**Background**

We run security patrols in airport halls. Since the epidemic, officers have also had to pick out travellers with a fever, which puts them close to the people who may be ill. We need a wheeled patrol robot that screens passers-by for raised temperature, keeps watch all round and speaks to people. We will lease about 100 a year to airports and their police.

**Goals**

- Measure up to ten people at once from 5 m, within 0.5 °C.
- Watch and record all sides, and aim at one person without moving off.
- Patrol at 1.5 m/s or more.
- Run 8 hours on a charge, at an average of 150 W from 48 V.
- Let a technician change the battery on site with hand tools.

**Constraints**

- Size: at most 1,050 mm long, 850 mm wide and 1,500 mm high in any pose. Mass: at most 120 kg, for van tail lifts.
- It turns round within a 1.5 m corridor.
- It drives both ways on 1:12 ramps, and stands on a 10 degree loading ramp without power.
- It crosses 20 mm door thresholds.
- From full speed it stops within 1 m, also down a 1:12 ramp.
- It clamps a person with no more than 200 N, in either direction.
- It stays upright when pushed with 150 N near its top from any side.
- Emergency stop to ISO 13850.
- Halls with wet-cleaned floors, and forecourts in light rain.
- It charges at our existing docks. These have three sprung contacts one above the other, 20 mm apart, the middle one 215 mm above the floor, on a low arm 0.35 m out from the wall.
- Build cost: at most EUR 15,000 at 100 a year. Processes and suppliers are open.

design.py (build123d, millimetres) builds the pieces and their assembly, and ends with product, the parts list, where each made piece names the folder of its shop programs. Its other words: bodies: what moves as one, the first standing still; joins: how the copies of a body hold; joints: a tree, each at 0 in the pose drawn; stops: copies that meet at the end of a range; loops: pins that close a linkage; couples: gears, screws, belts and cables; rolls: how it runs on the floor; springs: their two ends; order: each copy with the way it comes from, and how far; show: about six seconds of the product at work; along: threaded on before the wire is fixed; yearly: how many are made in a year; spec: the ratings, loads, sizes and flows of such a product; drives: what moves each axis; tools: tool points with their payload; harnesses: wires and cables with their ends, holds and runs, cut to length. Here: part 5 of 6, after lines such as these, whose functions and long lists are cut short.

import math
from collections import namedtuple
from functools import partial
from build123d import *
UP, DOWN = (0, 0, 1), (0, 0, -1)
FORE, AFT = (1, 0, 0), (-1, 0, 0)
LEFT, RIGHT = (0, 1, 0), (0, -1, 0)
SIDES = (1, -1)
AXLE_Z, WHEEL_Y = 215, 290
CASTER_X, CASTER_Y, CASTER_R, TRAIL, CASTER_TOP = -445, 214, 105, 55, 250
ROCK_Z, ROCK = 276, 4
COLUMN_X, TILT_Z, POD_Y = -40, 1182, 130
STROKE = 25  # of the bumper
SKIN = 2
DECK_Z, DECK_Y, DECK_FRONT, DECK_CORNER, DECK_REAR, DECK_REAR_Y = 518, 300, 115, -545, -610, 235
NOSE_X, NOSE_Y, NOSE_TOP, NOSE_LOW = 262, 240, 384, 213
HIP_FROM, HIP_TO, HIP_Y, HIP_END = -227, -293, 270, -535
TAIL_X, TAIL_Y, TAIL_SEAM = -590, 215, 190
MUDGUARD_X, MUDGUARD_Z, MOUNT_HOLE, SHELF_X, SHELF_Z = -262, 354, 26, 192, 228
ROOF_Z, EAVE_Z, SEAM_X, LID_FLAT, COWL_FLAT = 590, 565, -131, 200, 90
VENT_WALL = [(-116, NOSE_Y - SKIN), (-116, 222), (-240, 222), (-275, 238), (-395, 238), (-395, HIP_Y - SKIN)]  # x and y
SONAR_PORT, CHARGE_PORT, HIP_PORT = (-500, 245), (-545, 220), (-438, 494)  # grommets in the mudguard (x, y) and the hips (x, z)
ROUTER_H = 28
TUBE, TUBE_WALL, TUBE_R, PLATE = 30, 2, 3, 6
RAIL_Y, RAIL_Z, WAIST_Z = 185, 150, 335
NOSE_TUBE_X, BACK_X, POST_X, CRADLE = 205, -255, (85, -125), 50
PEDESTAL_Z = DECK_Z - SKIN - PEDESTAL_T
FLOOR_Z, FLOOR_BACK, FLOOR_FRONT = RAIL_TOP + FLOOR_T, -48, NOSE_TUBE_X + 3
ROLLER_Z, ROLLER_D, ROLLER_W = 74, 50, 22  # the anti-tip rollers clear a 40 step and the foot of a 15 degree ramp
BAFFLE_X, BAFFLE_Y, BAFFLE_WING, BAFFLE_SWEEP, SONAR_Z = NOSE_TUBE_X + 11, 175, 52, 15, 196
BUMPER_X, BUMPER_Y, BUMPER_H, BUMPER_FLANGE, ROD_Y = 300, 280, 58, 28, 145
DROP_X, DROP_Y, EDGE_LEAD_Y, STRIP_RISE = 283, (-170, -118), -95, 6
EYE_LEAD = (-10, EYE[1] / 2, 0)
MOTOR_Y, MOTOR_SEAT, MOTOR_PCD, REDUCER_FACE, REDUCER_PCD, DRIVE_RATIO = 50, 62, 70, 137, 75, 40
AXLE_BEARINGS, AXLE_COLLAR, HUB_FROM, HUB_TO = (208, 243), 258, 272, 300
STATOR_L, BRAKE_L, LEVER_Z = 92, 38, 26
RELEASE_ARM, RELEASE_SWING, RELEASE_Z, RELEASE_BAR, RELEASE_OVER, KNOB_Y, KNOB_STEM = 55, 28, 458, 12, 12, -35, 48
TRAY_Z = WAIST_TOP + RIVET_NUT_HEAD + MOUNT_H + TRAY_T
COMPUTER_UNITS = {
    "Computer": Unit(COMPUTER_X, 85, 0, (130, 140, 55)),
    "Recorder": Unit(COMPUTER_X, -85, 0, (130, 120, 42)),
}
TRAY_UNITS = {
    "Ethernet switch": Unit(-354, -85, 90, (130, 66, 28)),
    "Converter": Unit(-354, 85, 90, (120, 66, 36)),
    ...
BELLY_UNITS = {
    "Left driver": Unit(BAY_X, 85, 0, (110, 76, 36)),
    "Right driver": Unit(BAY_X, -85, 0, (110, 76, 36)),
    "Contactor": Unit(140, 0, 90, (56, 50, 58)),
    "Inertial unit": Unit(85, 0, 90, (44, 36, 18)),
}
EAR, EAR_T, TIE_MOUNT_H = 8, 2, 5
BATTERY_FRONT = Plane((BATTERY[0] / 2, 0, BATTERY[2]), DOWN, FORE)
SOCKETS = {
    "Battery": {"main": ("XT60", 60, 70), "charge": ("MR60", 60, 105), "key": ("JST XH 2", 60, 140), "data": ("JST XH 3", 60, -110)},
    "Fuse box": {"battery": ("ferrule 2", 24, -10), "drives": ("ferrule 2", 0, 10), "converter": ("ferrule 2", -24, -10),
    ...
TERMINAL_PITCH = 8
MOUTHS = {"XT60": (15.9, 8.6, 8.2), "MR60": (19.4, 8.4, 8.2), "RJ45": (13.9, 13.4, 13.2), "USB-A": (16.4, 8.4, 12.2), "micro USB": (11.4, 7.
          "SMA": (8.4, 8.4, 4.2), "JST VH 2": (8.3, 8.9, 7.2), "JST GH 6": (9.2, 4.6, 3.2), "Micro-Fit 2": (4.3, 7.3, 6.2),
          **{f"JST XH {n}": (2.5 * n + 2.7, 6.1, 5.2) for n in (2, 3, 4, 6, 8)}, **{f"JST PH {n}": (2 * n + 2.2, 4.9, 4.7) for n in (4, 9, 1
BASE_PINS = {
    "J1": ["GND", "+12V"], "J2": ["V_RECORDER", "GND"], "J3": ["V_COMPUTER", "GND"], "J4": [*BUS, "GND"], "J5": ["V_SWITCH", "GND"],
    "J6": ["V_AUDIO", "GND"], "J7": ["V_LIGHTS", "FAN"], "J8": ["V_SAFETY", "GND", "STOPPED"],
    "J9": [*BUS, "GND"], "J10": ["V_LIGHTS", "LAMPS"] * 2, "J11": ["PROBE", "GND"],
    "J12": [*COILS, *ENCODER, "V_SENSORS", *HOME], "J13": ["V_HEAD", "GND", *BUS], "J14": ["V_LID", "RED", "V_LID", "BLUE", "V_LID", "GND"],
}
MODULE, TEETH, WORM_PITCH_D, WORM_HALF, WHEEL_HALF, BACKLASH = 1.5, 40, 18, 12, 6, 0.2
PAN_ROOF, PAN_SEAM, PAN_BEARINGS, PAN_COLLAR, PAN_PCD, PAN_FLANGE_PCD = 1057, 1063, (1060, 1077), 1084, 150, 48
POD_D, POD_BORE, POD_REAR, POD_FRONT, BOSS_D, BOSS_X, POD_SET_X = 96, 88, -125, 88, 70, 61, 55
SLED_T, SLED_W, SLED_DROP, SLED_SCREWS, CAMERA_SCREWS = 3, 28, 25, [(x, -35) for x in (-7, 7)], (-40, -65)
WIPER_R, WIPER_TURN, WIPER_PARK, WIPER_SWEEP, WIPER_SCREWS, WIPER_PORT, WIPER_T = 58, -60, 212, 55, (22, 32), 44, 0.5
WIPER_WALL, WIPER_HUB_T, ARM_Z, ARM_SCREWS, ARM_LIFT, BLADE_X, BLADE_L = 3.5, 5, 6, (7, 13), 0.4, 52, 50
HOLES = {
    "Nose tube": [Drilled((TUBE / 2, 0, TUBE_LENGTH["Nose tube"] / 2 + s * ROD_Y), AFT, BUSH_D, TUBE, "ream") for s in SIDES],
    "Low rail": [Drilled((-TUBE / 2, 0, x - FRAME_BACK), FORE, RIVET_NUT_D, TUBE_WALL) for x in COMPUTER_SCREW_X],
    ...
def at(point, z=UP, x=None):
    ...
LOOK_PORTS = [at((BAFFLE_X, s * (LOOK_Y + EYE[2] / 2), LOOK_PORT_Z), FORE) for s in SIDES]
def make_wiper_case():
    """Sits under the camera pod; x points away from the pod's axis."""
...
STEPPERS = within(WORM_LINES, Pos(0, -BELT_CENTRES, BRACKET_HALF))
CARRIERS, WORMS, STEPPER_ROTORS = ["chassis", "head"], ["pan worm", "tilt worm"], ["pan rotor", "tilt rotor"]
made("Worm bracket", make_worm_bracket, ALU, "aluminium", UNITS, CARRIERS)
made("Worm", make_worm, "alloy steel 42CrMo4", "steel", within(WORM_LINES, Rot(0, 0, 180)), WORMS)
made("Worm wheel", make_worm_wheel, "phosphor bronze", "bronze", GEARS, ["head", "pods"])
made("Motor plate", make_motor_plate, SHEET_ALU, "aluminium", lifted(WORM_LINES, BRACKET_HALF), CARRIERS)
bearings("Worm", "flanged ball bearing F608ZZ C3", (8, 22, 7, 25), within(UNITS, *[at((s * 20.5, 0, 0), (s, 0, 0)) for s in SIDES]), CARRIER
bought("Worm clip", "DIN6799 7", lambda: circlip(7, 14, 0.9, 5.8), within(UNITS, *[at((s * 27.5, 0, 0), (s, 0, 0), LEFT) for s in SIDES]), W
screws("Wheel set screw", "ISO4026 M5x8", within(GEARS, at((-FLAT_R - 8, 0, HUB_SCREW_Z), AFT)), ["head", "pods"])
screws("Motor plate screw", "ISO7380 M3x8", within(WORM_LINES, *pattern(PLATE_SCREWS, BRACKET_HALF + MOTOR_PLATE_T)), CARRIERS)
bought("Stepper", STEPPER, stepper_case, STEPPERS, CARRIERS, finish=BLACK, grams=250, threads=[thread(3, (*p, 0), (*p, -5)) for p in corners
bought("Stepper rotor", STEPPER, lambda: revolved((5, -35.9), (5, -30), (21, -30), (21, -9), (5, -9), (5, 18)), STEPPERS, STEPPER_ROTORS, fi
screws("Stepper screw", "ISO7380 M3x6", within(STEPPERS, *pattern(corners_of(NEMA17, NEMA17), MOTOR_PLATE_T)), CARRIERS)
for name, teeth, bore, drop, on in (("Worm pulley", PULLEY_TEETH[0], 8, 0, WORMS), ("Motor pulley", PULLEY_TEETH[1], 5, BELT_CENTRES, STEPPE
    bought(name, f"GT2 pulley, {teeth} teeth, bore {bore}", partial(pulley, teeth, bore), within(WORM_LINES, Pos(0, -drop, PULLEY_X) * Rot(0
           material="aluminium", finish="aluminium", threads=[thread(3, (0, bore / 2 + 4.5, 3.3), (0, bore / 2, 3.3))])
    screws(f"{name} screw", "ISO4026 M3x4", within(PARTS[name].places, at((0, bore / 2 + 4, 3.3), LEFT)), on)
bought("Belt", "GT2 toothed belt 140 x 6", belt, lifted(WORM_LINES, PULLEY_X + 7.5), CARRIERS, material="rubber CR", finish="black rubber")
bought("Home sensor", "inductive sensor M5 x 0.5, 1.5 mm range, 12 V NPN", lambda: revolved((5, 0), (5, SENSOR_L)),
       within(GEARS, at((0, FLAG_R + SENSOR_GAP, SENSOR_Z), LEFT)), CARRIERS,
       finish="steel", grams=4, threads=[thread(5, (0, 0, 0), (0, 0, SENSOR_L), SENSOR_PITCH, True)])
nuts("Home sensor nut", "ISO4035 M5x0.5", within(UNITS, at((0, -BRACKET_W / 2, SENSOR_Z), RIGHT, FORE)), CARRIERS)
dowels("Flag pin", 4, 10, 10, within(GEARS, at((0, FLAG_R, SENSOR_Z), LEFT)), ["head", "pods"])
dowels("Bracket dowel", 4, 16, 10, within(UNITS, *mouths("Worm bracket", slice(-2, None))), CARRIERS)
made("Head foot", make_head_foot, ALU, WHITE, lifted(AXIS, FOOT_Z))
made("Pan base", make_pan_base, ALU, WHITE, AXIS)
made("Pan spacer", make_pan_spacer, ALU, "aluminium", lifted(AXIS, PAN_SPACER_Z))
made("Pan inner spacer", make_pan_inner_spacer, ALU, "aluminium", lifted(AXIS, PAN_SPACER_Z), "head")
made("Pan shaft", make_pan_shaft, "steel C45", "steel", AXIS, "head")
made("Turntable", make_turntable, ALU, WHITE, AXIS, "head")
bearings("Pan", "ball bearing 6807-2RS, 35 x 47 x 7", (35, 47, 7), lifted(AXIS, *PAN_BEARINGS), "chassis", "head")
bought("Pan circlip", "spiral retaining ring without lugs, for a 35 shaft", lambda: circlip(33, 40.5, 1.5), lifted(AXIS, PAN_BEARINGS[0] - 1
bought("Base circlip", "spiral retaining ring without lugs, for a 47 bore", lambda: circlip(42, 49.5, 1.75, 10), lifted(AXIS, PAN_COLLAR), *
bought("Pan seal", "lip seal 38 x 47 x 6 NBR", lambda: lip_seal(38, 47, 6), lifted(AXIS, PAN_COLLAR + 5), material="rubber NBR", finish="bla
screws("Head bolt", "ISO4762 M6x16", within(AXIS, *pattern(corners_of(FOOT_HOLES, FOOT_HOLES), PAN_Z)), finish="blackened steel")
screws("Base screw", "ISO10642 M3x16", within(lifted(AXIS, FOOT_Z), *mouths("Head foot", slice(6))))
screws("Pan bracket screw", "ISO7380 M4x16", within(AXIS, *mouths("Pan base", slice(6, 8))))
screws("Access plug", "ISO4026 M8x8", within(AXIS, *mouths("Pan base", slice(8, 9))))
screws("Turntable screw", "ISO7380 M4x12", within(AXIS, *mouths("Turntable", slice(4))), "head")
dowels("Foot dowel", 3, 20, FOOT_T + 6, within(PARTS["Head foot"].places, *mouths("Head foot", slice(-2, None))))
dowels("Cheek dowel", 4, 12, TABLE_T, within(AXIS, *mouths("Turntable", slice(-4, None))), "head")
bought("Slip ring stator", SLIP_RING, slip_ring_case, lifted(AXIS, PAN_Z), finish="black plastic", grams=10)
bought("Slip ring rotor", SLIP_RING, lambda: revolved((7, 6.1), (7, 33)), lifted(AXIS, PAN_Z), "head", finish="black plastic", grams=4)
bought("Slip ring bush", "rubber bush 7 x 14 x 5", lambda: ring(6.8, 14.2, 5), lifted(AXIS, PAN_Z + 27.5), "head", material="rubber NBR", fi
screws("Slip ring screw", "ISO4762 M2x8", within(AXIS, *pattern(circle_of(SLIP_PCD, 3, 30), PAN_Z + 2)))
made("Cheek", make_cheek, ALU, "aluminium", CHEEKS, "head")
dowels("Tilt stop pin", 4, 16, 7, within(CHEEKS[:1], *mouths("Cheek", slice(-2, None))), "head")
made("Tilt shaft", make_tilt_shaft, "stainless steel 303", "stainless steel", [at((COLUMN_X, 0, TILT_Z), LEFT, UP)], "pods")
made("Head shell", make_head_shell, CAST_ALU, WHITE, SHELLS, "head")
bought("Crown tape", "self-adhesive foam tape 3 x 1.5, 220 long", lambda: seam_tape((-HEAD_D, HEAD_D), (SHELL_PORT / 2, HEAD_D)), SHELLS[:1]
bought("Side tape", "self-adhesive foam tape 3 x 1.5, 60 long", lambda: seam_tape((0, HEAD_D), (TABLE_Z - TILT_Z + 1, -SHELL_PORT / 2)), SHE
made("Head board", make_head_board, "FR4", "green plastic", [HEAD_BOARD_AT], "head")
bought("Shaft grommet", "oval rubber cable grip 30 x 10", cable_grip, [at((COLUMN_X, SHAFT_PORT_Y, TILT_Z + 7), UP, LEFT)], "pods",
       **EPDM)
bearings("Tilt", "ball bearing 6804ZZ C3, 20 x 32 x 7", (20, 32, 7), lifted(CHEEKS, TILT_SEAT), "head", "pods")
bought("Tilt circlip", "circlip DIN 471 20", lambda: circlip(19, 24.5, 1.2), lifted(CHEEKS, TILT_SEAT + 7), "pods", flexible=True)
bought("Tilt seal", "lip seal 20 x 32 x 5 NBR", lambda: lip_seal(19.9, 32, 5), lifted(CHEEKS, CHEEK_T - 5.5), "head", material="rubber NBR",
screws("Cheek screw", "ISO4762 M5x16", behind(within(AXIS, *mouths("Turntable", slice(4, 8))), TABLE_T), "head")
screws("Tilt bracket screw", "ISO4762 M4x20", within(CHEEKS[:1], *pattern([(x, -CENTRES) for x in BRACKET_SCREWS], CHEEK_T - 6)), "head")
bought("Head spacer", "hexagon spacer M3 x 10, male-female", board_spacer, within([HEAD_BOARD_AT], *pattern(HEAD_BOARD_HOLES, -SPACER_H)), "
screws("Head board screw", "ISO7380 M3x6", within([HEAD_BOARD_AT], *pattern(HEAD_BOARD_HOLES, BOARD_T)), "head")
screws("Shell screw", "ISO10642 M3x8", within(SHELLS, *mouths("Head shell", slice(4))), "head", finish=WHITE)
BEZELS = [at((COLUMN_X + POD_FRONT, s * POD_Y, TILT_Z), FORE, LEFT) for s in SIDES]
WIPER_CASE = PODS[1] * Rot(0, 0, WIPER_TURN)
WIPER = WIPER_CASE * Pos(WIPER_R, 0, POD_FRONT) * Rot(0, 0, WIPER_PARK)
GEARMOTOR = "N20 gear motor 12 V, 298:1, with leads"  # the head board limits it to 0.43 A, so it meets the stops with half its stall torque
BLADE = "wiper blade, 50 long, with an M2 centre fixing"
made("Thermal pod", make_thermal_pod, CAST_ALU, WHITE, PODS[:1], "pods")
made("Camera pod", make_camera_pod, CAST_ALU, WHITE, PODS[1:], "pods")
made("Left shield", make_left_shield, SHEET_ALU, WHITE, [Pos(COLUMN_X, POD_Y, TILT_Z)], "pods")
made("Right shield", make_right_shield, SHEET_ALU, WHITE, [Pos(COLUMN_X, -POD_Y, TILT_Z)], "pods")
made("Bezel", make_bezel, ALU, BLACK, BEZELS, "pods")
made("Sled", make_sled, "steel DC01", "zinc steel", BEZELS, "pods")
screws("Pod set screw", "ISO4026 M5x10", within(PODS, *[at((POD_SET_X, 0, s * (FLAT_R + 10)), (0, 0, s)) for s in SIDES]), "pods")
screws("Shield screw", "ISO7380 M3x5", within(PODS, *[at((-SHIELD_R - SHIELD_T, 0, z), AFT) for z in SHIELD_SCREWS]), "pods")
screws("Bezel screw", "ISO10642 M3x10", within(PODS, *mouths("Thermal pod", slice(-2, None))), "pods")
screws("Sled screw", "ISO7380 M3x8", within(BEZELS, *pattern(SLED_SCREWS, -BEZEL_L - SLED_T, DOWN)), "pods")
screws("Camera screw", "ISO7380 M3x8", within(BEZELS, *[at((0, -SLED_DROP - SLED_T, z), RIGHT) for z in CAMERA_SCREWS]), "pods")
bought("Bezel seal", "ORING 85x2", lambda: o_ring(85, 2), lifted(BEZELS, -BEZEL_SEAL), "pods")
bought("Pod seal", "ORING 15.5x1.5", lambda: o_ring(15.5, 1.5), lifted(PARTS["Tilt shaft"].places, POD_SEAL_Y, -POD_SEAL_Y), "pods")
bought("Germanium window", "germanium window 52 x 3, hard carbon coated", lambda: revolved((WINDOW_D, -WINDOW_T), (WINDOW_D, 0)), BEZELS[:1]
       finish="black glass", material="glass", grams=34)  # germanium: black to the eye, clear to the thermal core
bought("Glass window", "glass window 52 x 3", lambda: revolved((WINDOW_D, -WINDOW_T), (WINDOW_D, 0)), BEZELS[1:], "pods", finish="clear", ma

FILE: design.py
bought("Thermal core", "radiometric thermal camera core 384 x 288, Ethernet, 12 V 3 W", lambda: camera_block(56, 36), BEZELS[:1], "pods", finish="black plastic", grams=170,
       threads=[thread(3, (0, -SLED_DROP, z), (0, 6 - SLED_DROP, z)) for z in CAMERA_SCREWS])
bought("Zoom camera", "HD zoom camera block, Ethernet, 12 V 5 W", lambda: camera_block(84, 38), BEZELS[1:], "pods", finish="black plastic", grams=280,
       threads=[thread(3, (0, -SLED_DROP, z), (0, 6 - SLED_DROP, z)) for z in CAMERA_SCREWS])
made("Wiper case", make_wiper_case, "PA12", "white plastic", [WIPER_CASE], "pods")
screws("Wiper case screw", "ISO4762 M3x22", within([WIPER_CASE], *[at((WIPER_R + 8, 0, z), FORE) for z in WIPER_SCREWS]), "pods")
bought("Wiper grommet", "rubber grommet 2.5 x 8", lambda: grommet(2.5, 8, 4.9), [WIPER_CASE * at((POD_D / 2, 0, WIPER_PORT), FORE)], "pods",
       **EPDM)
bought("Wiper motor", GEARMOTOR, wiper_motor, [WIPER_CASE * Pos(WIPER_R, 0, POD_FRONT - WIPER_WALL)], "pods", finish="steel", material="steel", grams=10)
bought("Wiper shaft", GEARMOTOR, lambda: d_shaft(-WIPER_WALL - 7.9, ARM_Z), [WIPER * Rot(0, 0, 180)], "wiper", finish="steel", material="steel", grams=1)
bought("Wiper seal", "ORING 3x1.5", lambda: o_ring(3, 1.5), lifted([WIPER], 1 - WIPER_WALL), "pods")
made("Wiper hub", make_wiper_hub, ALU, "aluminium", lifted([WIPER], ARM_Z - WIPER_HUB_T), "wiper")
screws("Wiper set screw", "ISO4026 M3x5", within(PARTS["Wiper hub"].places, *mouths("Wiper hub", slice(1, 2))), "wiper")
made("Wiper arm", make_wiper_arm, "stainless spring steel 301", "stainless steel", lifted([WIPER], ARM_Z), "wiper", flexible=True)
bought("Wiper blade", BLADE, wiper_blade, [WIPER * Pos(BLADE_X, 0, 0)], "wiper", **EPDM)
bought("Blade holder", BLADE, blade_holder, PARTS["Wiper blade"].places, "wiper", material="stainless steel 304", finish="stainless steel",
       threads=[thread(2, (0, 0, ARM_Z + ARM_LIFT), (0, 0, 3))])
screws("Wiper arm screw", "ISO4762 M2x5", within([WIPER], *[Pos(x, 0, ARM_Z + WIPER_T) for x in ARM_SCREWS]), "wiper", finish="stainless steel")
screws("Blade screw", "ISO4762 M2x3", [WIPER * Pos(BLADE_X, 0, ARM_Z + WIPER_T)], "wiper", finish="stainless steel")

# Cable tie mounts, each with the copy that it sticks to
TIES = {
    **{name: (f"Post-{n}", at((POST_X[n > 2], s * (RAIL_Y - TUBE / 2), z), (0, -s, 0), FORE)) for name, n, s, z in [
        ("supply front", 1, 1, 440), ("supply rear", 3, 1, 440), ("control front", 2, -1, 420), ("control rear", 4, -1, 450),
        ("bumper front", 2, -1, 320), ("bumper rear", 4, -1, 400), ("sonar front", 2, -1, 370), ("sonar rear", 4, -1, 425),
        ("bus", 1, 1, 300)]},
    **{name: (f"Post-{n}", at((POST_X[1], s * (RAIL_Y - TUBE / 2), WAIST_Z + 10), (0, -s, 0), UP)) for name, n, s in (("computer", 3, 1), ("recorder", 4, -1))},
    **{f"pedestal {side}": ("Pedestal-1", at((-132, y, PEDESTAL_Z), DOWN, FORE)) for side, y in (("left", 25), ("middle", -15), ("right", -90))},
    "floor": ("Floor-1", at((198, -62, FLOOR_Z), UP, LEFT)),
    "carrier": ("Bumper carrier-1", at((BUMPER_X - SKIN, -45, RAIL_Z), AFT, LEFT)),
    **{f"track {n}": ("Bumper carrier-1", at((DROP_X, s * (ROD_Y + 35), RAIL_Z + BUMPER_H / 2 - SKIN), DOWN, LEFT)) for n, s in ((1, 1), (2, -1))},
    "floor left": ("Floor-1", at((198, 60, FLOOR_Z), UP, LEFT)),
    "floor right": ("Floor-1", at((145, -152, FLOOR_Z), UP, FORE)),
    **{f"tray {side}": ("Tray-1", Pos(x, y, TRAY_Z)) for side, x, y in (("left", -330, 189), ("right", -330, -189))},
    **{f"lane {end}": ("Tray-1", at((-310.5, y, TRAY_Z), UP, LEFT)) for end, y in (("left", 160), ("right", -50))},
    **{f"nose {side}": ("Deck-1", at((NOSE_X - SKIN, y, 350), AFT, LEFT)) for side, y in (("left", 120), ("right", -50))},
    "pan motor": ("Stepper-1", STEPPERS[0] * at((-21, -6, -24), AFT, LEFT)),
    "deck": ("Deck-1", Pos(-138, 100, DECK_Z)),
    **{f"side {end}": ("Left side-1", at((x, NOSE_Y - SKIN, z), RIGHT, FORE)) for end, x, z in (("front", 130, 370), ("rear", -30, 480))},
    "vent": ("Vent wall-1", at((-150, VENT_WALL[1][1], 480), RIGHT, FORE)),
    "tail": ("Rear panel-1", at((TAIL_X + SKIN, 110, 285), FORE, LEFT)),
    "charge": ("Mudguard-1", Pos(-460, 213, MUDGUARD_Z + SKIN)),
    **{f"{name} {n}": ("Mudguard-1", at((-435, s * 230, z), way, FORE)) for n, s in ((1, 1), (2, -1))
       for name, z, way in (("well", MUDGUARD_Z, DOWN), ("mudguard", MUDGUARD_Z + SKIN, UP))},
    **{f"astern {n}": (f"Waist rail-{n}", at((-515, s * RAIL_Y, WAIST_Z - TUBE / 2), DOWN, LEFT)) for n, s in ((1, 1), (2, -1))},
    "lid left": ("Lid-1", at((-295, 95, ROOF_Z - SKIN), DOWN, LEFT)),
    **{f"lid {end}": ("Lid-1", at((x, y, ROOF_Z - SKIN), DOWN, FORE)) for end, x, y in (("front", -295, -85), ("rear", -440, -10))},
}
bought("Tie mount", "adhesive cable tie mount 19 x 19", tie_mount, [place for _, place in TIES.values()],
       ["bumper" if host == "Bumper carrier-1" else "chassis" for host, _ in TIES.values()], material="PA6", finish="white plastic")


def copies(name):
    shape = PARTS[name].shape()
    return [place * shape for place in PARTS[name].places]


# ---------------------------------------------------------------- how it is joined, moves and goes together


def every(*names):
    return [f"{name}-{k + 1}" for name in names for k in range(len(PARTS[name].places))]


def half(k, *names):
    """The copies that belong to the first (0) or second (1) of two like groups."""
    return [copy for name in names for n in [len(PARTS[name].places) // 2] for copy in every(name)[k * n:(k + 1) * n]]


def place_of(copy):
    name, _, number = copy.rpartition("-")
    return PARTS[name].places[int(number) - 1]


def neat(vector):
    return [round(v, 4) + 0 for v in vector]


def axis_of(place):
    return neat(Plane(place).z_dir)


def put(what, way=UP, travel=60, **more):
    return {"put": [what] if isinstance(what, str) else what, "from": neat(way), "travel": travel, **more}


def fasten(what, travel=30, sense=1):
    """Each copy goes in along its own axis; those that point the same way share a step."""
    ways = {}
    for copy in what:
        ways.setdefault(tuple(sense * v for v in axis_of(place_of(copy))), []).append(copy)
    return [put(same, way, travel) for way, same in ways.items()]


def singly(what, travel):
    return [step for copy in what for step in fasten([copy], travel)]


def group(name, first, *steps):
    return {"group": name, "steps": [{"put": [first] if isinstance(first, str) else first}, *steps]}


def pair(name, number):
    return [f"{name} bearing outer-{number}", f"{name} bearing inner-{number}"]


def fit_panel(name, travel=22):
    return [*fasten(every(name), 30), *fasten(every(f"{name} nut"), travel)]


def mounts_on(*hosts):
    return [copy for copy, (host, _) in zip(every("Tie mount"), TIES.values()) if host in every(*hosts)]


def stick_mounts(*hosts):
    return fasten(mounts_on(*hosts))


def onto_mudguard(what):
    """Each copy comes out from the middle of the body, and then goes on along its axis."""
    return [{"put": [copy], "path": [neat(15 * Vector(axis_of(place_of(copy)))), [0, -place_of(copy).position.Y / 2, 0]]} for copy in what]


def under_skirt(what):
    """Each copy comes up behind the deck's skirt, and then goes in along its axis."""
    return [{"put": [copy], "path": [neat(7 * Vector(axis_of(place_of(copy)))), [0, 0, -40]]} for copy in what]


def joined(how, these, those):
    those = [those] * len(these) if isinstance(those, str) else those
    return [[a, b, how] for a, b in zip(these, those, strict=True)]


def twice(items):
    return [item for item in items for _ in range(2)]


def hinge(name, on, place, moves=None, **more):
    return {"name": name, "type": "hinge", "on": on, "moves": moves or name, "at": neat(place.position), "axis": axis_of(place), **more}


bodies = {"chassis": []}
for name, part in PARTS.items():
    owners = [part.on] if isinstance(part.on, str) else part.on
    for k, copy in enumerate(every(name)):
        bodies.setdefault(owners[k * len(owners) // len(part.places)], []).append(copy)

# The steel frame is MIG welded; the aluminium shell is TIG welded and ground flush.
# Screws without a lock nut or a nylon patch go in with thread locker. Roof fittings, the bulkhead's notches, the head foot's two faces, the access plug
# and the wiper case are bedded in sealant; neither counts as a join
joins = [
    *joined("weld", every("Low rail"), "Nose tube-1"), *joined("weld", every("Low rail"), "Cross tube-1"),
    *joined("weld", every("Low rail", "Nose tube"), "Floor-1"),
    *joined("crimp", every("Rivet nut"), [copy for name in RIVET_NUTS for copy in every(name) for _ in HOLES[name]]),
    *joined("weld", every("Post", "Short post", "Drive plate"), every("Low rail") * 4),
    *joined("weld", every("Post")[2:] + every("Short post") + every("Body tab")[2:], every("Waist rail") * 3),
    *joined("weld", twice(every("Cross tube")[1:]), every("Waist rail") * 2),
    *joined("weld", every("Post"), every("Drive plate") * 2), *joined("weld", every("Post"), "Pedestal-1"),
    *joined("weld", every("Body tab")[:2], "Nose tube-1"), *joined("weld", every("Pivot lug"), every("Cross tube")[1:]),
    *joined("weld", every("Roller leg", "Nose baffle"), "Nose tube-1"), *joined("weld", every("Roller leg"), every("Low rail")),
    *joined("weld", every("Sill", "Battery boss"), every("Low rail") + every("Waist rail") * 2), *joined("weld", every("Sensor lug"), "Nose baffle-1"),
    *joined("glue", every("Sill tape", "Hip tape", "Mudguard tape"), every("Sill", "Left side", "Right side", "Mudguard")),
    *joined("glue", every("Mudguard ring"), every("Waist rail") * 3), *joined("press", every("Axle gaiter"), every("Axle housing")),
    *joined("glue", every("Lug shim"), half(0, "Lug") + every("Prow lug")),
    *joined("glue", every("Body shim"), twice(every("Body tab")[:2]) + every("Body tab")[2:]),
    *joined("weld", every("Caster pad", "Beam sleeve"), "Caster beam-1"), *joined("press", every("Beam bush"), "Beam sleeve-1"),
    *joined("weld", every("Left side", "Right side", "Rear panel", "Podium", "Prow lug") + half(0, "Lug"), "Deck-1"),
    *joined("weld", every("Left side", "Right side"), "Rear panel-1"), ["Podium plate-1", "Podium-1", "weld"],
    *joined("weld", every("Left side", "Right side", "Rear panel", "Vent wall"), "Mudguard-1"), *joined("weld", every("Deck", "Left side"), "Vent wall-1"),
    *joined("weld", every("Deck", "Left side", "Right side"), "Nose shelf-1"),
    *joined("weld", every("Prow", "Collar"), "Cowl-1"), *joined("weld", every("Lid tail", "Lid rib") + half(1, "Lug"), "Lid-1"),
    ["Column-1", "Column flange-1", "weld"],
    *joined("press", every("Lug nut"), every("Lug", "Prow lug")), *joined("press", every("Fan nut"), "Vent wall-1"),
    *joined("press", every("Track stud"), "Bumper carrier-1"), *joined("press", every("Computer clinch nut"), "Computer plate-1"),
    *joined("press", every("Floor nut"), "Floor-1"), *joined("press", every("Belly clinch nut"), "Belly plate-1"),
    *joined("press", every("Speaker stud"), "Deck-1"), *joined("press", every("Tray clinch nut", "Board clinch nut"), "Tray-1"),
    *joined("press", every("Bumper bush"), "Nose tube-1"), ["Touch strip-1", "Bumper carrier-1", "glue"],
    *joined("press", every("Axle bearing inner"), twice(every("Axle"))), *joined("press", every("Axle seal"), every("Axle housing")),
    *joined("clamp", every("Coupling") * 2, every("Axle", "Reducer output")),
    *joined("press", every("Tyre", "Cap seal"), every("Rim") * 2), *joined("press", every("Cap seal"), every("Hub cap")),
    *joined("press", every("Flange dowel"), "Pedestal-1"), *joined("press", every("Foot dowel"), "Head foot-1"),
    *joined("press", every("Cheek dowel"), "Turntable-1"), *joined("press", every("Bracket dowel"), twice(every("Worm bracket"))),
    *joined("press", every("Flag pin"), every("Worm wheel")), *joined("press", every("Tilt stop pin"), "Cheek-1"),
    *joined("press", every("Lidar dowel"), "Lidar seat-1"), ["Collar seal-1", "Column-1", "press"],
    *joined("press", every("Worm bearing outer"), twice(every("Worm bracket"))), *joined("press", every("Worm bearing inner"), twice(every("Worm"))),
    *joined("press", every("Pan bearing inner", "Slip ring bush"), "Pan shaft-1"), ["Slip ring rotor-1", "Slip ring bush-1", "press"],
    ["Pan seal-1", "Pan base-1", "press"],
    *joined("press", every("Tilt bearing outer", "Tilt seal"), every("Cheek") * 2), *joined("press", every("Tilt bearing inner"), "Tilt shaft-1"),
    *joined("glue", every("Germanium window", "Glass window"), every("Bezel")), *joined("glue", every("Crown tape", "Side tape"), "Head shell-1"),
    ["Wiper motor-1", "Wiper case-1", "glue"],
    *joined("glue", every("Tie mount"), [host for host, _ in TIES.values()]), ["Shaft grommet-1", "Tilt shaft-1", "press"],
]

joints = [
    hinge("rock", "chassis", at((CASTER_X, 0, ROCK_Z), FORE), "beam", range=[-ROCK, ROCK], holds_by="load"),  # the ground under the casters sets it
    {"name": "bumper", "type": "slide", "on": "chassis", "moves": "bumper", "at": [NOSE_TUBE_X, ROD_Y, RAIL_Z], "axis": AFT, "range": [0, STROKE]},
    hinge("pan", "chassis", Pos(COLUMN_X, 0, PAN_SEAM), "head"),
    hinge("tilt", "head", at((COLUMN_X, 0, TILT_Z), RIGHT), "pods", range=[-90, 90]),
    hinge("wiper", "pods", at(WIPER.position, AFT), range=[0, WIPER_SWEEP]),
    *[hinge(name, "chassis", LEVERS[k] * at((0, 0, LEVER_Z + 3), DOWN), range=[0, RELEASE_SWING], holds_by=half(k, "Drive brake", "Release lever"))
      for k, name in enumerate(sided("release"))],
    hinge("release rod", "left release", LEVER_PINS[0], range=[0, RELEASE_SWING]),
]
couples, drives = [], []
for k, (s, side) in enumerate(zip(SIDES, ("left", "right"))):
    joints += [
        hinge(f"{side} wheel", "chassis", at((0, s * AXLE_BEARINGS[1], AXLE_Z), LEFT)),
        hinge(f"{side} rotor", "chassis", MOTORS[k]),
        hinge(f"{side} swivel", "beam", CASTERS[k] * Pos(0, 0, -15), f"{side} fork"),
        hinge(f"{side} caster wheel", f"{side} fork", CASTER_AXLES[k]),
        hinge(f"{side} roller", "chassis", ROLLERS[k] * Pos(0, 0, ROLLER_W / 2)),
    ]
    couples.append({"follows": f"{side} rotor", "drive": f"{side} wheel", "ratio": s * DRIVE_RATIO, "between": half(k, "Reducer input", "Reducer output"), "unit": True})
    drives.append({"joint": f"{side} wheel", "by": half(k, "Drive stator", "Drive rotor"), "rated": 30, "peak": 60, "speed": 450, "brake": True})
for k, (name, speed) in enumerate((("pan", 60), ("tilt", 30))):
    joints += [hinge(f"{name} worm", CARRIERS[k], WORM_LINES[k]), hinge(f"{name} rotor", CARRIERS[k], STEPPERS[k])]
    couples += [
        {"follows": f"{name} worm", "drive": name, "ratio": SIDES[k] * TEETH, "between": half(k, "Worm", "Worm wheel")},
        {"follows": f"{name} rotor", "drive": f"{name} worm", "between": half(k, "Motor pulley", "Worm pulley"), "belt": f"Belt-{k + 1}"},
    ]
    drives.append({"joint": name, "by": half(k, "Stepper", "Stepper rotor"), "rated": 4, "peak": 5, "speed": speed})
drives.append({"joint": "wiper", "by": every("Wiper motor", "Wiper shaft"), "rated": 0.1, "peak": 0.3, "speed": 120})


def frame_steps():
    return [
        {"put": ["Nose tube-1"]}, put(every("Low rail"), AFT), put("Cross tube-1"), put(every("Post", "Short post")), put("Floor-1", UP, 360), put(every("Waist rail")),
        put("Cross tube-2"), put("Pivot lug-1", DOWN), put("Cross tube-3"), put("Pivot lug-2", DOWN),
        put("Body tab-1", LEFT), put("Body tab-2", RIGHT), put(every("Body tab")[2:], AFT),
        put("Drive plate-1", LEFT), put("Drive plate-2", RIGHT), put("Pedestal-1"), put(every("Roller leg"), DOWN), put("Nose baffle-1"),
        put(every("Sensor lug"), FORE), put(every("Sill"), DOWN), put(every("Battery boss")),
        *fasten(every("Rivet nut", "Floor nut"), 12), *stick_mounts("Post", "Pedestal", "Waist rail"), *stick_mounts("Floor"), *fasten(every("Body shim"), sense=-1),
        *fit_panel("Nose sonar"), *fasten(every("Baffle grommet")), put(every("Look-ahead sensor"), UP),
        *fasten(half(0, "Sensor screw")), *fasten(half(0, "Sensor nut")),
        *[put(half(k, "Roller sleeve", "Roller"), DOWN, 40) for k in (0, 1)], *fasten(every("Roller screw"), 45), *fasten(every("Roller nut")),
    ]


def caster_steps():
    return [
        *fasten(every("Beam buffer")),
        group("rocker", "Caster beam-1", put("Beam sleeve-1", FORE), put(every("Caster pad"), DOWN), *fasten(every("Beam bush"), sense=-1),
              *[put(half(k, "Caster plate", "Caster fork", "Caster hub", "Caster tyre"), DOWN) for k in (0, 1)],
              *fasten(every("Caster screw")), *singly(every("Caster nut"), 15)),
        put("@rocker", DOWN, 80), *fasten(["Beam pin-1"], 95, -1), *fasten(["Pin washer-1"]), *fasten(["Pin nut-1"]),
    ]


def bumper_steps():
    return [
        put(every("Bumper bush"), FORE),
        group("bumper bar", "Bumper carrier-1", put(every("Track stud"), FORE), *fit_panel("Drop sensor", 8), put(every("Track sensor"), AFT),
              *fasten(every("Track sensor nut")), *stick_mounts("Bumper carrier"),
              put(every("Rod cushion"), AFT), put(every("Bumper rod"), AFT), *fasten(every("Carrier washer")), *fasten(every("Carrier screw")),
              put("Touch strip-1", FORE), put(every("Bumper spring"), AFT, 130)),
        put("@bumper bar", FORE), *fasten(every("Rod washer"), 15), *fasten(every("Rod nut"), 15),
    ]


def drive_steps(k):
    out, inward, n = (0, SIDES[k], 0), (0, -SIDES[k], 0), k + 1
    over_plate = [0, 0, 150], [0, 200 * SIDES[k], 0]
    return [
        group(f"spindle {n}", f"Axle-{n}", put(pair("Axle", 2 * n), inward, 90), put(f"Axle spacer-{n}", inward, 80), put(pair("Axle", 2 * n - 1), inward),
              put(f"Axle circlip-{n}", inward), put(f"Stub key-{n}", UP, 8), put(f"Coupling-{n}", inward), *fasten(half(k, "Coupling screw")[2:])),
        group(f"cartridge {n}", f"Axle housing-{n}", put(f"@spindle {n}", out, 130), put(f"Housing circlip-{n}", out, 80), put(f"Axle seal-{n}", out, 80),
              put(f"Hub washer-{n}", out, 80), put(f"Hub key-{n}", UP, 8)),
        put(f"@cartridge {n}", out, 80), *fasten(half(k, "Housing screw")),
        {"put": half(k, "Reducer case", "Reducer output", "Reducer input"), "path": [[0, -37 * SIDES[k], 0], [0, 0, 150], [200, 0, 0]]},
        *[{"put": [copy], "path": [[0, -22 * SIDES[k], 0], [math.copysign(15, place_of(copy).position.X), 0, 0], *over_plate]} for copy in half(k, "Reducer screw")],
        {"put": half(k, "Coupling screw")[:2], "path": [[56 * SIDES[k], 0, 0], *over_plate]},
        put(half(k, "Drive stator", "Drive rotor", "Drive brake", "Release lever", "Drive encoder"), UP, 35),
        *fasten(half(k, "Servo screw"), 180), *fasten(half(k, "Input screw"), 22),
    ]


def wheel_steps(k):
    out, n = (0, SIDES[k], 0), k + 1
    return [
        # The beads are levered over the flange, and the tyre is filled with foam on its rim
        group(f"wheel {n}", f"Rim-{n}", put(f"Tyre-{n}", out, 90), put(f"Splash disc-{n}", -Vector(out)), *fasten(half(k, "Disc screw"))),
        put(f"Axle gaiter-{n}", out, 100), put(f"@wheel {n}", out, 100), put(f"Wheel washer-{n}", out), put(f"Wheel nut-{n}", out),
        group(f"cap {n}", f"Hub cap-{n}", put(f"Cap seal-{n}", -Vector(out))), put(f"@cap {n}", out),
    ]


def belly_steps():
    return [
        {"put": ["Release rod-1"], "path": [[0, 0, 20], [0, 300, 0]]}, put(every("Release clip"), AFT, 15), *fasten(["Release knob-1"]),
        group("belly", "Belly plate-1", *fasten(every("Belly clinch nut")), put(every(*BELLY_UNITS)), *fasten(every("Belly unit screw"))),
        put("@belly", DOWN, 130), *fasten(every("Belly screw"), 60), put("Bulkhead-1", DOWN, 230), *fasten(every("Bulkhead screw", "Tray mount")),
        group("computers", "Computer plate-1", *fasten(every("Computer clinch nut")), put(every(*COMPUTER_UNITS)), *fasten(every("Computer screw"))),
        put("@computers", DOWN, 130), *fasten(every("Computer plate washer")), *fasten(every("Computer plate screw")),
        put(every("Mudguard ring")), put("Sill tape-1", LEFT), put("Sill tape-2", RIGHT),
    ]


def body_steps():
    return [
        *[group(f"lug {k + 1}", lug_copy, *fasten([f"Lug nut-{k + 1}"], 4)) for k, lug_copy in enumerate(every("Lug", "Prow lug"))],
        group("podium", "Podium-1", put("Podium plate-1", DOWN, 110)),
        *[group(f"strip {n}", f"Charge strip-{n}", *fasten([f"Terminal screw-{n}"]), *fasten([f"Terminal nut-{n}"])) for n in (1, 2, 3)],
        group("contacts", "Charge block-1", *[put(f"@strip {n}", AFT) for n in (1, 2, 3)], *fasten(every("Strip screw")), *fasten(every("Strip nut"))),
        group("vent wall", "Vent wall-1", *fasten(every("Fan nut"))),
        group("body", "Deck-1", put(every("Speaker stud"), FORE), put("Left side-1", DOWN), put("Right side-1", DOWN), put("Rear panel-1", DOWN, 360),
              put("@vent wall", DOWN, 360), put("Mudguard-1", DOWN, 200), put("Nose shelf-1", DOWN, 80), put("@podium"), *[put(f"@lug {n}") for n in (1, 2, 3, 4, 9, 10)],
              put("Hatch trim-1"), *fasten(mounts_on("Deck"), 80), *stick_mounts("Left side", "Rear panel", "Vent wall"),
              *onto_mudguard(half(1, "Sensor grommet") + every("Charge grommet") + mounts_on("Mudguard")),
              *fasten(every("Mudguard tape")), *fasten(every("Hip tape")), *under_skirt(half(0, "Sensor grommet")),
              put("Key switch-1", LEFT), {"put": ["Key switch nut-1"], "path": [[0, -80, 0], [0, 0, 130]]},
              *fit_panel("Lamp", 80), *fasten(every("Speaker"), 80), *fasten(every("Speaker nut"), 80), put("Fan-1", RIGHT), *fasten(every("Fan screw"), 40),
              put(every("Tail drop sensor"), DOWN), *fasten(half(1, "Sensor screw"), 100), *under_skirt(half(1, "Sensor nut")),
              *fit_panel("Tail sonar"), *fit_panel("Hip sonar"), put("@contacts", AFT), *fasten(every("Charge block screw")),
              *fasten(every("Terminal washer"), 15), *singly(every("Terminal lock nut"), 15), put("Terminal cover-1", FORE), *fasten(every("Terminal cover screw"))),
        put(every("Flange dowel")), put("@body", UP, 400), *fasten(every("Body washer")), *fasten(every("Deck screw", "Tail screw")),
        put("Guard-1", LEFT), put("Guard-2", RIGHT), *fasten(every("Guard screw")),
    ]


def hatch_steps():
    """Pack and tray go in side by side through the hatch, and each comes out without the other."""
    return [
        group("pack", "Battery plate-1", put("Battery-1"), *fasten(every("Pack screw"))),
        put("@pack", UP, 180), *fasten(every("Battery plate washer"), 200), *fasten(every("Battery plate screw"), 210),
        group("electronics", "Tray-1", *fasten(every("Tray clinch nut", "Board clinch nut")), put(every(*TRAY_UNITS)), *fasten(every("Tray screw", "Base spacer")),
              put("Base board-1"), *fasten(every("Base board screw")), *stick_mounts("Tray")),
        put("@electronics", UP, 200), *fasten(every("Tray nut"), 170),
    ]


def column_steps():
    return [
        group("column", "Column flange-1", put("Column-1")), put("@column"),
        *fasten(every("Flange washer")), *fasten(every("Flange screw")),
        group("cowl", "Cowl-1", put("Prow-1", DOWN, 80), put("Collar-1"), *fit_panel("Air probe")),
        *fasten(every("Lug shim")), put("@cowl", UP, 360), *fasten(every("Cowl washer")), *fasten(every("Cowl screw")), put("Collar seal-1", UP, 240),
        put("Mast foot-1"), *fasten(every("Mast foot screw")), put("Mast-1"), *fasten(every("Mast screw")[:3], 15), *fasten(["Mast grommet-1"]),
        group("lidar", "Lidar seat-1", put(every("Lidar dowel")), put(every("Lidar base", "Lidar window")), *fasten(["Lidar screw-1"], 40),
              put("Lidar hood-1", UP, 110), *fasten(every("Hood screw"))),
        put("@lidar"), *fasten(every("Mast screw")[3:]),
        put("Camera ring-1"), *fasten(every("Column screw")), *fasten(every("Ring camera", "Microphone"), 40), *fasten(every("Fitting screw")),
    ]


def worm_unit(k):
    n, frame = k + 1, Plane(UNITS[k])
    return group(
        f"worm unit {n}", f"Worm bracket-{n}", *fasten(half(k, "Bracket dowel")),
        put(pair("Worm", 2 * n - 1), FORE), put(f"Worm-{n}", AFT, 80), put(pair("Worm", 2 * n), AFT),
        put(half(k, "Worm clip"), -frame.y_dir, 20), put(f"Motor plate-{n}", FORE), *fasten(half(k, "Motor plate screw")),
        put(f"Worm pulley-{n}", FORE), *fasten([f"Worm pulley screw-{n}"]), *fasten(half(k, "Home sensor", "Home sensor nut"), 40))


def motor_steps(k):
    n = k + 1
    # The endless belt is looped over the worm's pulley, and the motor's pulley goes onto its shaft inside the loop.
    # Sliding the motor in its slots tensions it
    return [put(half(k, "Stepper", "Stepper rotor"), AFT, 25), *fasten(half(k, "Stepper screw")),
            put(f"Motor pulley-{n}", FORE), *fasten([f"Motor pulley screw-{n}"]), {"put": [f"Belt-{n}"], "in_place": "wound"}]


def optics(k):
    window, camera = (("Germanium window-1", "Thermal core-1"), ("Glass window-1", "Zoom camera-1"))[k]
    return group(f"optics {k + 1}", half(k, "Bezel"), put(window, FORE), put(half(k, "Bezel seal"), FORE), put(half(k, "Sled"), AFT),
                 *fasten(half(k, "Sled screw")), put(camera, AFT), *fasten(half(k, "Camera screw")))


def head_steps():
    return [
        worm_unit(0), worm_unit(1), optics(0), optics(1),
        group("turntable", "Pan shaft-1", put("Turntable-1"), *fasten(every("Turntable screw", "Cheek dowel"))),
        *[group(f"worm wheel {n}", f"Worm wheel-{n}", *fasten([f"Flag pin-{n}"])) for n in (1, 2)],
        group("wiper drive", "Wiper case-1", *[{"put": what, "path": [[-11, 0, 0], neat(Plane(WIPER_CASE).x_dir * -30)]}
                                               for what in (every("Wiper seal"), every("Wiper motor", "Wiper shaft"))]),
        group("camera pod", "Camera pod-1", *fasten(["Wiper grommet-1"]), put("@wiper drive", Plane(WIPER_CASE).x_dir), *fasten(every("Wiper case screw"))),
        group("yoke", "Cheek-1", *fasten(every("Tilt stop pin")), put(pair("Tilt", 1), LEFT), put("Tilt shaft-1", RIGHT),
              put("@worm unit 2", RIGHT, 140), *fasten(every("Tilt bracket screw")), put("@worm wheel 2", RIGHT, 140), *fasten(["Wheel set screw-2"]),
              *motor_steps(1), put("Cheek-2", RIGHT), put(pair("Tilt", 2), RIGHT),
              *fasten(every("Tilt circlip"), 40), *fasten(every("Tilt seal"), 40), put("@turntable", DOWN), *fasten(every("Cheek screw"), 50),
              put("Shaft grommet-1"), *fasten(every("Head spacer")), put("Head board-1", AFT), *fasten(every("Head board screw"))),
        group("head foot", "Head foot-1", put(every("Foot dowel")),
              put(every("Slip ring stator", "Slip ring rotor")), *fasten(every("Slip ring screw")), put("Slip ring bush-1")),
        # As the pan shaft is pressed in, a tube anvil 35.5 x 38.5 stands under the lower inner ring, and backs the upper one through the inner spacer
        group("pan-tilt", "Pan base-1", put(pair("Pan", 1)), put("Pan spacer-1"), put("Pan inner spacer-1"), put(pair("Pan", 2)),
              put("Base circlip-1"), put("Pan seal-1"), put("@worm unit 1", DOWN), *fasten(every("Pan bracket screw")),
              put("@yoke", UP, 90), put("Pan circlip-1", DOWN), put("@worm wheel 1", DOWN), *motor_steps(0),
              *fasten(["Wheel set screw-1"], 75), *fasten(["Access plug-1"]),
              put("@head foot", DOWN, 100), *stick_mounts("Stepper"), *fasten(every("Base screw")),
              group("front shell", "Head shell-1", put(every("Crown tape", "Side tape"), AFT)),
              put("@front shell", FORE, 90), put("Head shell-2", AFT, 90), *fasten(every("Shell screw")),
              put("Pod seal-1", LEFT), put("Pod seal-2", RIGHT), put("Thermal pod-1", LEFT), put("@camera pod", RIGHT), *fasten(every("Pod set screw")),
              put("@optics 1", FORE, 120), put("@optics 2", FORE, 120), *fasten(every("Bezel screw")),
              group("wiper", "Wiper hub-1", put("Wiper arm-1", FORE), *fasten(every("Wiper arm screw")), put(every("Wiper blade", "Blade holder"), AFT),
                    *fasten(["Blade screw-1"])),
              put("@wiper", FORE), *fasten(["Wiper set screw-1"], 10),
              put("Left shield-1", UP, 100), put("Right shield-1", UP, 100), *fasten(every("Shield screw"))),
        put("@pan-tilt", UP, 80), *fasten(every("Head bolt"), 20),
    ]


def lid_steps():
    return [
        group("lid", "Lid-1", put("Lid tail-1", AFT), put("Lid rib-1", FORE), *[put(f"@lug {n}", DOWN) for n in (5, 6, 7, 8)],
              *[put(every(f"{name} base", f"{name} rim", name)) for name in ("Red flasher", "Blue flasher")], *fasten(every("Flasher nut")),
              *[put(half(k, "Antenna foot", "Antenna")) for k in (0, 1)], *fasten(every("Antenna foot nut")),
              *fasten(["Stop button-1"], 40), *fasten(["Stop button nut-1"], 36), *fit_panel("Reset button"),
              *fit_panel("Whip"), *fit_panel("Satellite antenna"), *stick_mounts("Lid"), put("Router-1", DOWN), *fasten(every("Router screw")), *fasten(every("Router nut"))),
        put("@lid", UP, 90), *fasten(every("Lid washer"), 15), *fasten(every("Lid screw"), 15),
    ]


order = [*frame_steps(), *caster_steps(), *bumper_steps(), *drive_steps(0), *drive_steps(1), *belly_steps(), *body_steps(), *hatch_steps(),
         *wheel_steps(0), *wheel_steps(1), *column_steps(), *head_steps(), *lid_steps()]


# ---------------------------------------------------------------- wiring

COLOURS = ("white", "yellow", "green", "blue", "orange", "grey", "violet", "brown")


def end_on(copy, by, point, out, row=LEFT, **more):
    """A wire end, from a place and a way in the copy's own coordinates."""
    frame = Plane(place_of(copy))
    way = lambda v: neat(frame.from_local_coords(tuple(v)) - frame.origin)
    return {"on": copy, "by": by, "at": neat(frame.from_local_coords(point)), "out": way(out), "row": way(row), "keyed": "marked sleeve", **more}


def lead(copy, point, out=DOWN, row=LEFT, **more):
    return end_on(copy, "lead", point, out, row, **more)


def socket(unit, name, **more):
    plug, x, y = SOCKETS[unit][name]
    kind = {"by": plug} if plug in MOUTHS else {"by": "ferrule", "pitch": TERMINAL_PITCH}
    if unit == "Battery":
        point, out = tuple(BATTERY_FRONT.from_local_coords((x, y, 0))), FORE
    else:
        point, out = ((x, y, -ROUTER_H), DOWN) if unit == "Router" else ((x, y, BOXES[unit][0].size[2]), UP)
    return end_on(f"{unit}-1", point=point, out=out, **kind, **more)


def header(ref, board="Base board-1", **more):
    return {"board": board, "ref": ref, "keyed": "marked sleeve", **more}


def tied(name, rise=3):
    place = TIES[name][1]
    return {"tie": f"Tie mount-{list(TIES).index(name) + 1}", "at": neat((place * Pos(0, 0, TIE_MOUNT_H + rise)).position), "along": neat(Plane(place).x_dir)}


def wires(nets, a, b, size, amps, pin_a=1, pin_b=1):
    """Wires on successive pins. Supply wires are red and black."""
    colour = lambda net, k: "red" if net[0] in "+V" else "black" if net in ("GND", "0V") else COLOURS[(pin_a + k) % len(COLOURS)]
    return [[net, f"{a}.{pin_a + k}", f"{b}.{pin_b + k}", f"{size} {colour(net, k)}", amps] for k, net in enumerate(nets)]


def cable(kind, d, a="a", b="b", nets=(), pin_a=1, pins_b=range(1, 9)):
    cores = [[net, str(pin_a + k), str(pins_b[k]), COLOURS[k], 0.1] for k, net in enumerate(nets)]
    return {"kind": kind, "d": d, "from": a, "to": b, **({"cores": cores} if nets else {"amps": 0.5})}


def pairs(nets, a, b, pin_a, pin_b):
    """An Ethernet link as two 100 ohm twisted pairs."""
    return [cable("2x0.05 twisted pair, flex", 1.4, a, b, nets[k:k + 2], pin_a + k, (pin_b + k, pin_b + k + 1)) for k in (0, 2)]


def sensor_wires(plug, sensors, first=1, side=""):
    """Supply, ground and signal from one of the safety relay's plugs to each sensor."""
    signal = lambda end: "_".join(f"{side} {end}".upper().split())
    return [wire for k, end in enumerate(sensors) for wire in wires(["V_GUARD", "GND", signal(end)], plug, end, "AWG26 flex", 0.02, first + 3 * k)]


def pod_loop(side):
    """The service loop that lies behind a camera."""
    return [(COLUMN_X - 60, side * (POD_Y - 30), TILT_Z + 10), (COLUMN_X - 100, side * (POD_Y - 10), TILT_Z + 15)]


def harness(name, after, ends, holds, runs, wires=(), cables=(), cover="braid"):
    runs = [{"via": run, "cover": cover} if cover else run for run in runs]
    return {"name": name, "after": after, "ends": ends, "holds": holds, "runs": runs, "wires": wires, "cables": cables}


def link(name, after, a, b, way, *conductors):
    """One lead from a to b: a cable, or nets with their wire size and amps."""
    laid = name, after, {"a": a, "b": b}, {stop: tied(stop, 4) for stop in way if stop in TIES}, [["a", *way, "b"]]
    if len(conductors) == 1:
        return harness(*laid, cables=conductors, cover=None)
    nets, size, amps = conductors
    return harness(*laid, wires(nets, "a", "b", size, amps), cover="twisted" if len(nets) == 2 else "sleeve")


PATCH, USB, COAX, PAIRS = ("Cat6 slim patch cable", 3.8), ("USB cable", 3.5), ("coax RG178", 1.8), ("Cat5e 4x0.08 twisted pairs", 2.8)
CAN, CAN_LINES, RJ45_PINS = ("3x0.14 twisted data cable", 3.6), ["CAN_H", "CAN_L", "CAN_GND"], (1, 2, 3, 6)
SAFETY_CABLE = "8x0.14 twisted data cable", 4.8
SAFETY_LINES = ["STO_1", "GND", "STO_2", "GND", "HALT", "CREEP", "NO_FORWARD", "NO_REVERSE"]  # each permits while it carries 12 V, so a broken wire stops it
ON_TRAY, ON_BELLY, ON_FRAME, TRAY_IN = "Base board screw-1", "Belly unit screw-1", "Belly screw-1", "Tray nut-1"
BODY_ON, RING_ON, HEAD_ON = "Tail screw-1", "Microphone-2", "Head bolt-1"
CHARGE_LINES = ["+CHARGE", "DOCKED", "0V"]
WIPER_PLUG = {"on": "Camera pod-1", "by": "JST PH 2", "at": [COLUMN_X - 35, -POD_Y, TILT_Z - 39.5], "row": LEFT, "fitted_in_place": True}

# Rails; the key switch turns on the battery's BMS:
#   48 V, battery, 25 A fuse, two-pole contactor with precharge (2.4 A): both servo drivers (10 A each, 14 A peak).
#   48 V, battery, 5 A fuse: converter.
#   48 V, dock, 15 A fuse: battery, 10 A; the diode of its charge port keeps the strips dead.
#   12 V, converter, 15 A: base board, whose fused outlets feed computer 2.5 A, recorder 1.7 A, switch and lidar 1 A,
#   amplifier 1.3 A, head 1.8 A, router and flashers 1.4 A, lamps and fan 0.9 A, safety relay 1 A; pan motor 1 A.
#   12 V, safety relay, 0.3 A, proof against short circuits: sonars, drop and floor sensors.
#   5 V, a regulator on each board, 0.1 A: controller and stepper encoder.
# Drive motors, brakes, release switches and encoders: their servo driver, by the motor, brake and encoder leads; the computer commands by CAN.
# These leads are long enough to lower the belly plate; those of the lid, to lift it 250; those of the cameras, to plug them outside the pods.
# Computer and recorder are plugged through the hatch, in front of the tray.
# Pan motor, encoder and home sensor: base board J12, by "Head tail". Tilt: head board J3 and J4. Wiper: head board J2, by "Pods".
# The safety relay commands the contactor and, by a cable to each with all six lines and two returns of its own, both drivers ("Control"):
#   Stop button, by "Lid": HALT brakes with 33 N m a wheel (3 m/s2, 0.47 m from full speed, 0.65 m down 1:12, 1.09 m down 10 degrees). 0.8 s later
#   both STO lines and the contactor drop, and the spring brakes close. Only the reset button starts it again, and only if the mirror contact has closed.
#   Nose sonars and look-ahead sensors, by "Nose sonars": anything within 1.5 m, or no floor 0.99 m ahead of either tyre, brakes it as hard to CREEP,
#   0.25 m/s, from which it stops within the bumper's stroke. With 0.1 s to react, that takes 0.63 m, or 0.81 m down 1:12.
#   Reversing, turning on the spot, and driving near a mapped stair or on more than 1:12 are at this speed too.
#   Touch strip, drop and track sensors, by "Bumper": HALT, then NO_FORWARD until they clear, so that it can back off.
#   Tail and hip sonars and tail drop sensors, by "Left tail" and "Right tail": anything within 0.3 m astern or 0.1 m abeam, or no floor 0.2 m behind
#   a caster, sets CREEP and NO_REVERSE, which brakes a wheel that turns backward. In reverse the drivers give 14 N m a wheel, a push of 130 N.
#   STOPPED tells the computer of every trip, through the base board.
# State of charge, current and docking: the BMS, by "Battery data" on the RS-485 bus. Air probe: J11. Fan: J7. Lamps: J10. Flashers: J14.
# Ring cameras: recorder, by coax. Lidar, and the pods' cameras through the slip ring: Ethernet switch.
harnesses = [
    link("12 V feed", ON_TRAY, socket("Converter", "out"), header("J1"), [100], BASE_PINS["J1"], "AWG16 silicone", 12.5),
    link("Switch supply", ON_TRAY, header("J5"), socket("Ethernet switch", "supply"), [110], BASE_PINS["J5"], "AWG22", 1),
    link("Amplifier supply", ON_TRAY, header("J6"), socket("Amplifier", "supply"), [55], BASE_PINS["J6"], "AWG22", 1.3),
    link("Relay supply", ON_TRAY, header("J8"), socket("Safety relay", "supply"), [80], BASE_PINS["J8"], "AWG22", 1),
    link("Converter feed", ON_TRAY, socket("Fuse box", "converter"), socket("Converter", "in"), [100], ["+48V_AUX", "0V"], "AWG18", 3.5),
    link("Battery lead", TRAY_IN, socket("Battery", "main"), socket("Fuse box", "battery"), [240, (-280, 110, 485)], ["+48V", "0V"], "AWG12 silicone", 23),
    link("Charge lead", TRAY_IN, socket("Battery", "charge"), socket("Fuse box", "charge"), [230, (-290, 150, 485)], CHARGE_LINES, "AWG14 silicone", 10),
    link("Battery data", TRAY_IN, socket("Battery", "data"), header("J9"), [250, (-270, -100, 480)], cable(*CAN, nets=BASE_PINS["J9"])),
    link("Contactor feed", ON_FRAME, socket("Fuse box", "drives", after=TRAY_IN), socket("Contactor", "in"),
         [155, "supply rear", 220, "supply front", 365, (150, 135, 420), (150, 50, 340)], ["+48V_FUSED", "0V"], "AWG12 silicone", 20),
    link("Key", TRAY_IN, end_on("Key switch-1", "spade 2.8", (0, 0, -22), DOWN, pitch=7), socket("Battery", "key"),
         [175, (-420, 200, 440), (-370, 165, 475)], ["KEY_1", "KEY_2"], "AWG22", 0.02),
    link("CAN link", ON_BELLY, socket("Left driver", "can on"), socket("Right driver", "can"), [205, (105, 0, 265)], cable(*CAN, nets=CAN_LINES)),
]
for n, side in ((1, "Left"), (2, "Right")):
    driver = partial(socket, f"{side} driver")
    harnesses += [
        link(f"{side} driver supply", ON_BELLY, socket("Contactor", side.lower()), driver("supply"), [100], ["+48V_DRIVE", "0V"], "AWG12 silicone", 10),
        link(f"{side} motor", ON_FRAME, lead(f"Drive stator-{n}", (40, 0, 78), FORE), driver("motor"), [215], ["PHASE_U", "PHASE_V", "PHASE_W"], "AWG16 silicone", 10),
        link(f"{side} brake", ON_FRAME, lead(f"Drive brake-{n}", (40, 0, 14), FORE), driver("brake"), [255], ["+BRAKE", "0V", "RELEASED_1", "RELEASED_2"], "AWG22", 0.3),
        link(f"{side} encoder", ON_FRAME, lead(f"Drive encoder-{n}", (40, 0, 14), FORE), driver("encoder"), [300],
             cable("6x0.14 screened cable", 4.6, nets=["+5V", "GND", "CLOCK_P", "CLOCK_N", "DATA_P", "DATA_N"])),
    ]
TAIL_WAYS = {"left": [170, (-380, 208, 375), (-325, 195, 385), "lane left", 220, "lane right", 140, (-305, -110, 430)], "right": [120, "tray right", 125, (-285, -180, 425)]}
LOOK_PLUGS = [{"on": "Floor-1", "by": "JST PH 3", "at": [BAFFLE_X - 30, port.position.Y, FLOOR_Z + 3.5], "row": LEFT} for port in LOOK_PORTS]
for n, s, (side, way) in zip((1, 2), SIDES, TAIL_WAYS.items()):
    harnesses += [
        link(f"{side.title()} look-ahead", "Sensor nut-4", lead(f"Look-ahead sensor-{n}", EYE_LEAD, LEFT, UP), {**LOOK_PLUGS[n - 1], "out": FORE, "fitted_in_place": True},
             [55, tuple(neat(LOOK_PORTS[n - 1].position))], ["V_GUARD", "GND", f"FLOOR_{n}"], "AWG26 flex", 0.02),
        harness(f"{side.title()} tail", BODY_ON,
                {"astern": end_on(f"Tail sonar-{n}", "M8 3", (0, 0, -14), DOWN, fitted_in_place=True),  # sealed plugs, as the casters wet them
                 "abeam": end_on(f"Hip sonar-{n}", "M8 3", (0, 0, -14), DOWN, FORE, fitted_in_place=True, exit=AFT),
                 "drop": lead(f"Tail drop sensor-{n}", EYE_LEAD, LEFT, UP), "relay": socket("Safety relay", f"{side} tail", after=TRAY_IN, fitted_in_place=True)},
                {"rail": tied(f"astern {n}", 2), "well": tied(f"well {n}", 2), "mudguard": tied(f"mudguard {n}"),
                 "fork": {"at": [SONAR_PORT[0], s * SONAR_PORT[1], MUDGUARD_Z - 10], "along": UP}, **{stop: tied(stop) | {"after": TRAY_IN} for stop in way if stop in TIES}},
                [["astern", 75, "rail", 75, "fork", 90, (SONAR_PORT[0], s * SONAR_PORT[1], MUDGUARD_Z + 8), "mudguard", *way, "relay"], ["abeam", 75, "well", 70, "fork"],
                 ["drop", 225, *[(HIP_PORT[0], s * (HIP_Y + y), HIP_PORT[1]) for y in (6, -8)], (-480, s * 245, 440), "mudguard"]],
                sensor_wires("relay", ["astern", "abeam", "drop"], side=side)),
    ]
harnesses += [
    harness("Computer", TRAY_IN,
            {"board": header("J3"), "bus": header("J4"), "switch": socket("Ethernet switch", "computer"), "amplifier": socket("Amplifier", "usb"),
             **{name: socket("Computer", name) for name in ("supply", "serial", "lan", "audio")}},
            {"fork": {"at": [-215, 80, 450], "along": FORE}, "post": tied("computer", 4.5)},
            [["board", 130, "fork", 195, (-140, 135, 420), "post", 175, "supply"], ["bus", 155, "fork"], ["switch", 290, (-340, -40, 470), "fork"], ["amplifier", 95, "fork"],
             ["post", 180, "serial"], ["post", 175, "lan"], ["post", 145, "audio"]],
            wires(BASE_PINS["J3"], "board", "supply", "AWG20", 2.5),
            [cable(*CAN, "bus", "serial", BASE_PINS["J4"]), cable(*PATCH, "switch", "lan"), cable(*USB, "audio", "amplifier")]),
    harness("Recorder", TRAY_IN,
            {"board": header("J2"), "switch": socket("Ethernet switch", "recorder"), **{name: socket("Recorder", name) for name in ("supply", "lan")}},
            {"fork": {"at": [-225, -45, 440], "along": FORE}, "post": tied("recorder", 3.5)},
            [["board", 125, "fork", 205, (-145, -120, 405), "post", 185, "supply"], ["switch", 170, "fork"], ["post", 165, "lan"]],
            wires(BASE_PINS["J2"], "board", "supply", "AWG20", 1.7), [cable(*PATCH, "switch", "lan")]),
    harness("Drive bus", ON_FRAME,
            {"driver": socket("Left driver", "can"), "imu": socket("Inertial unit", "usb"), **{name: socket("Computer", name, after=TRAY_IN) for name in ("can", "usb")}},
            {"post": tied("bus", 3.5), "fork": {"at": [-45, 150, 300], "along": FORE}},
            [["driver", 230, (150, 120, 310), "post", 135, "fork", 205, (-85, 80, 285), "can"], ["imu", 320, (105, 30, 300), (150, 120, 315), "post"], ["fork", 210, (-110, 80, 295), "usb"]],
            cables=[cable(*CAN, "can", "driver", CAN_LINES), cable(*USB, "usb", "imu")]),
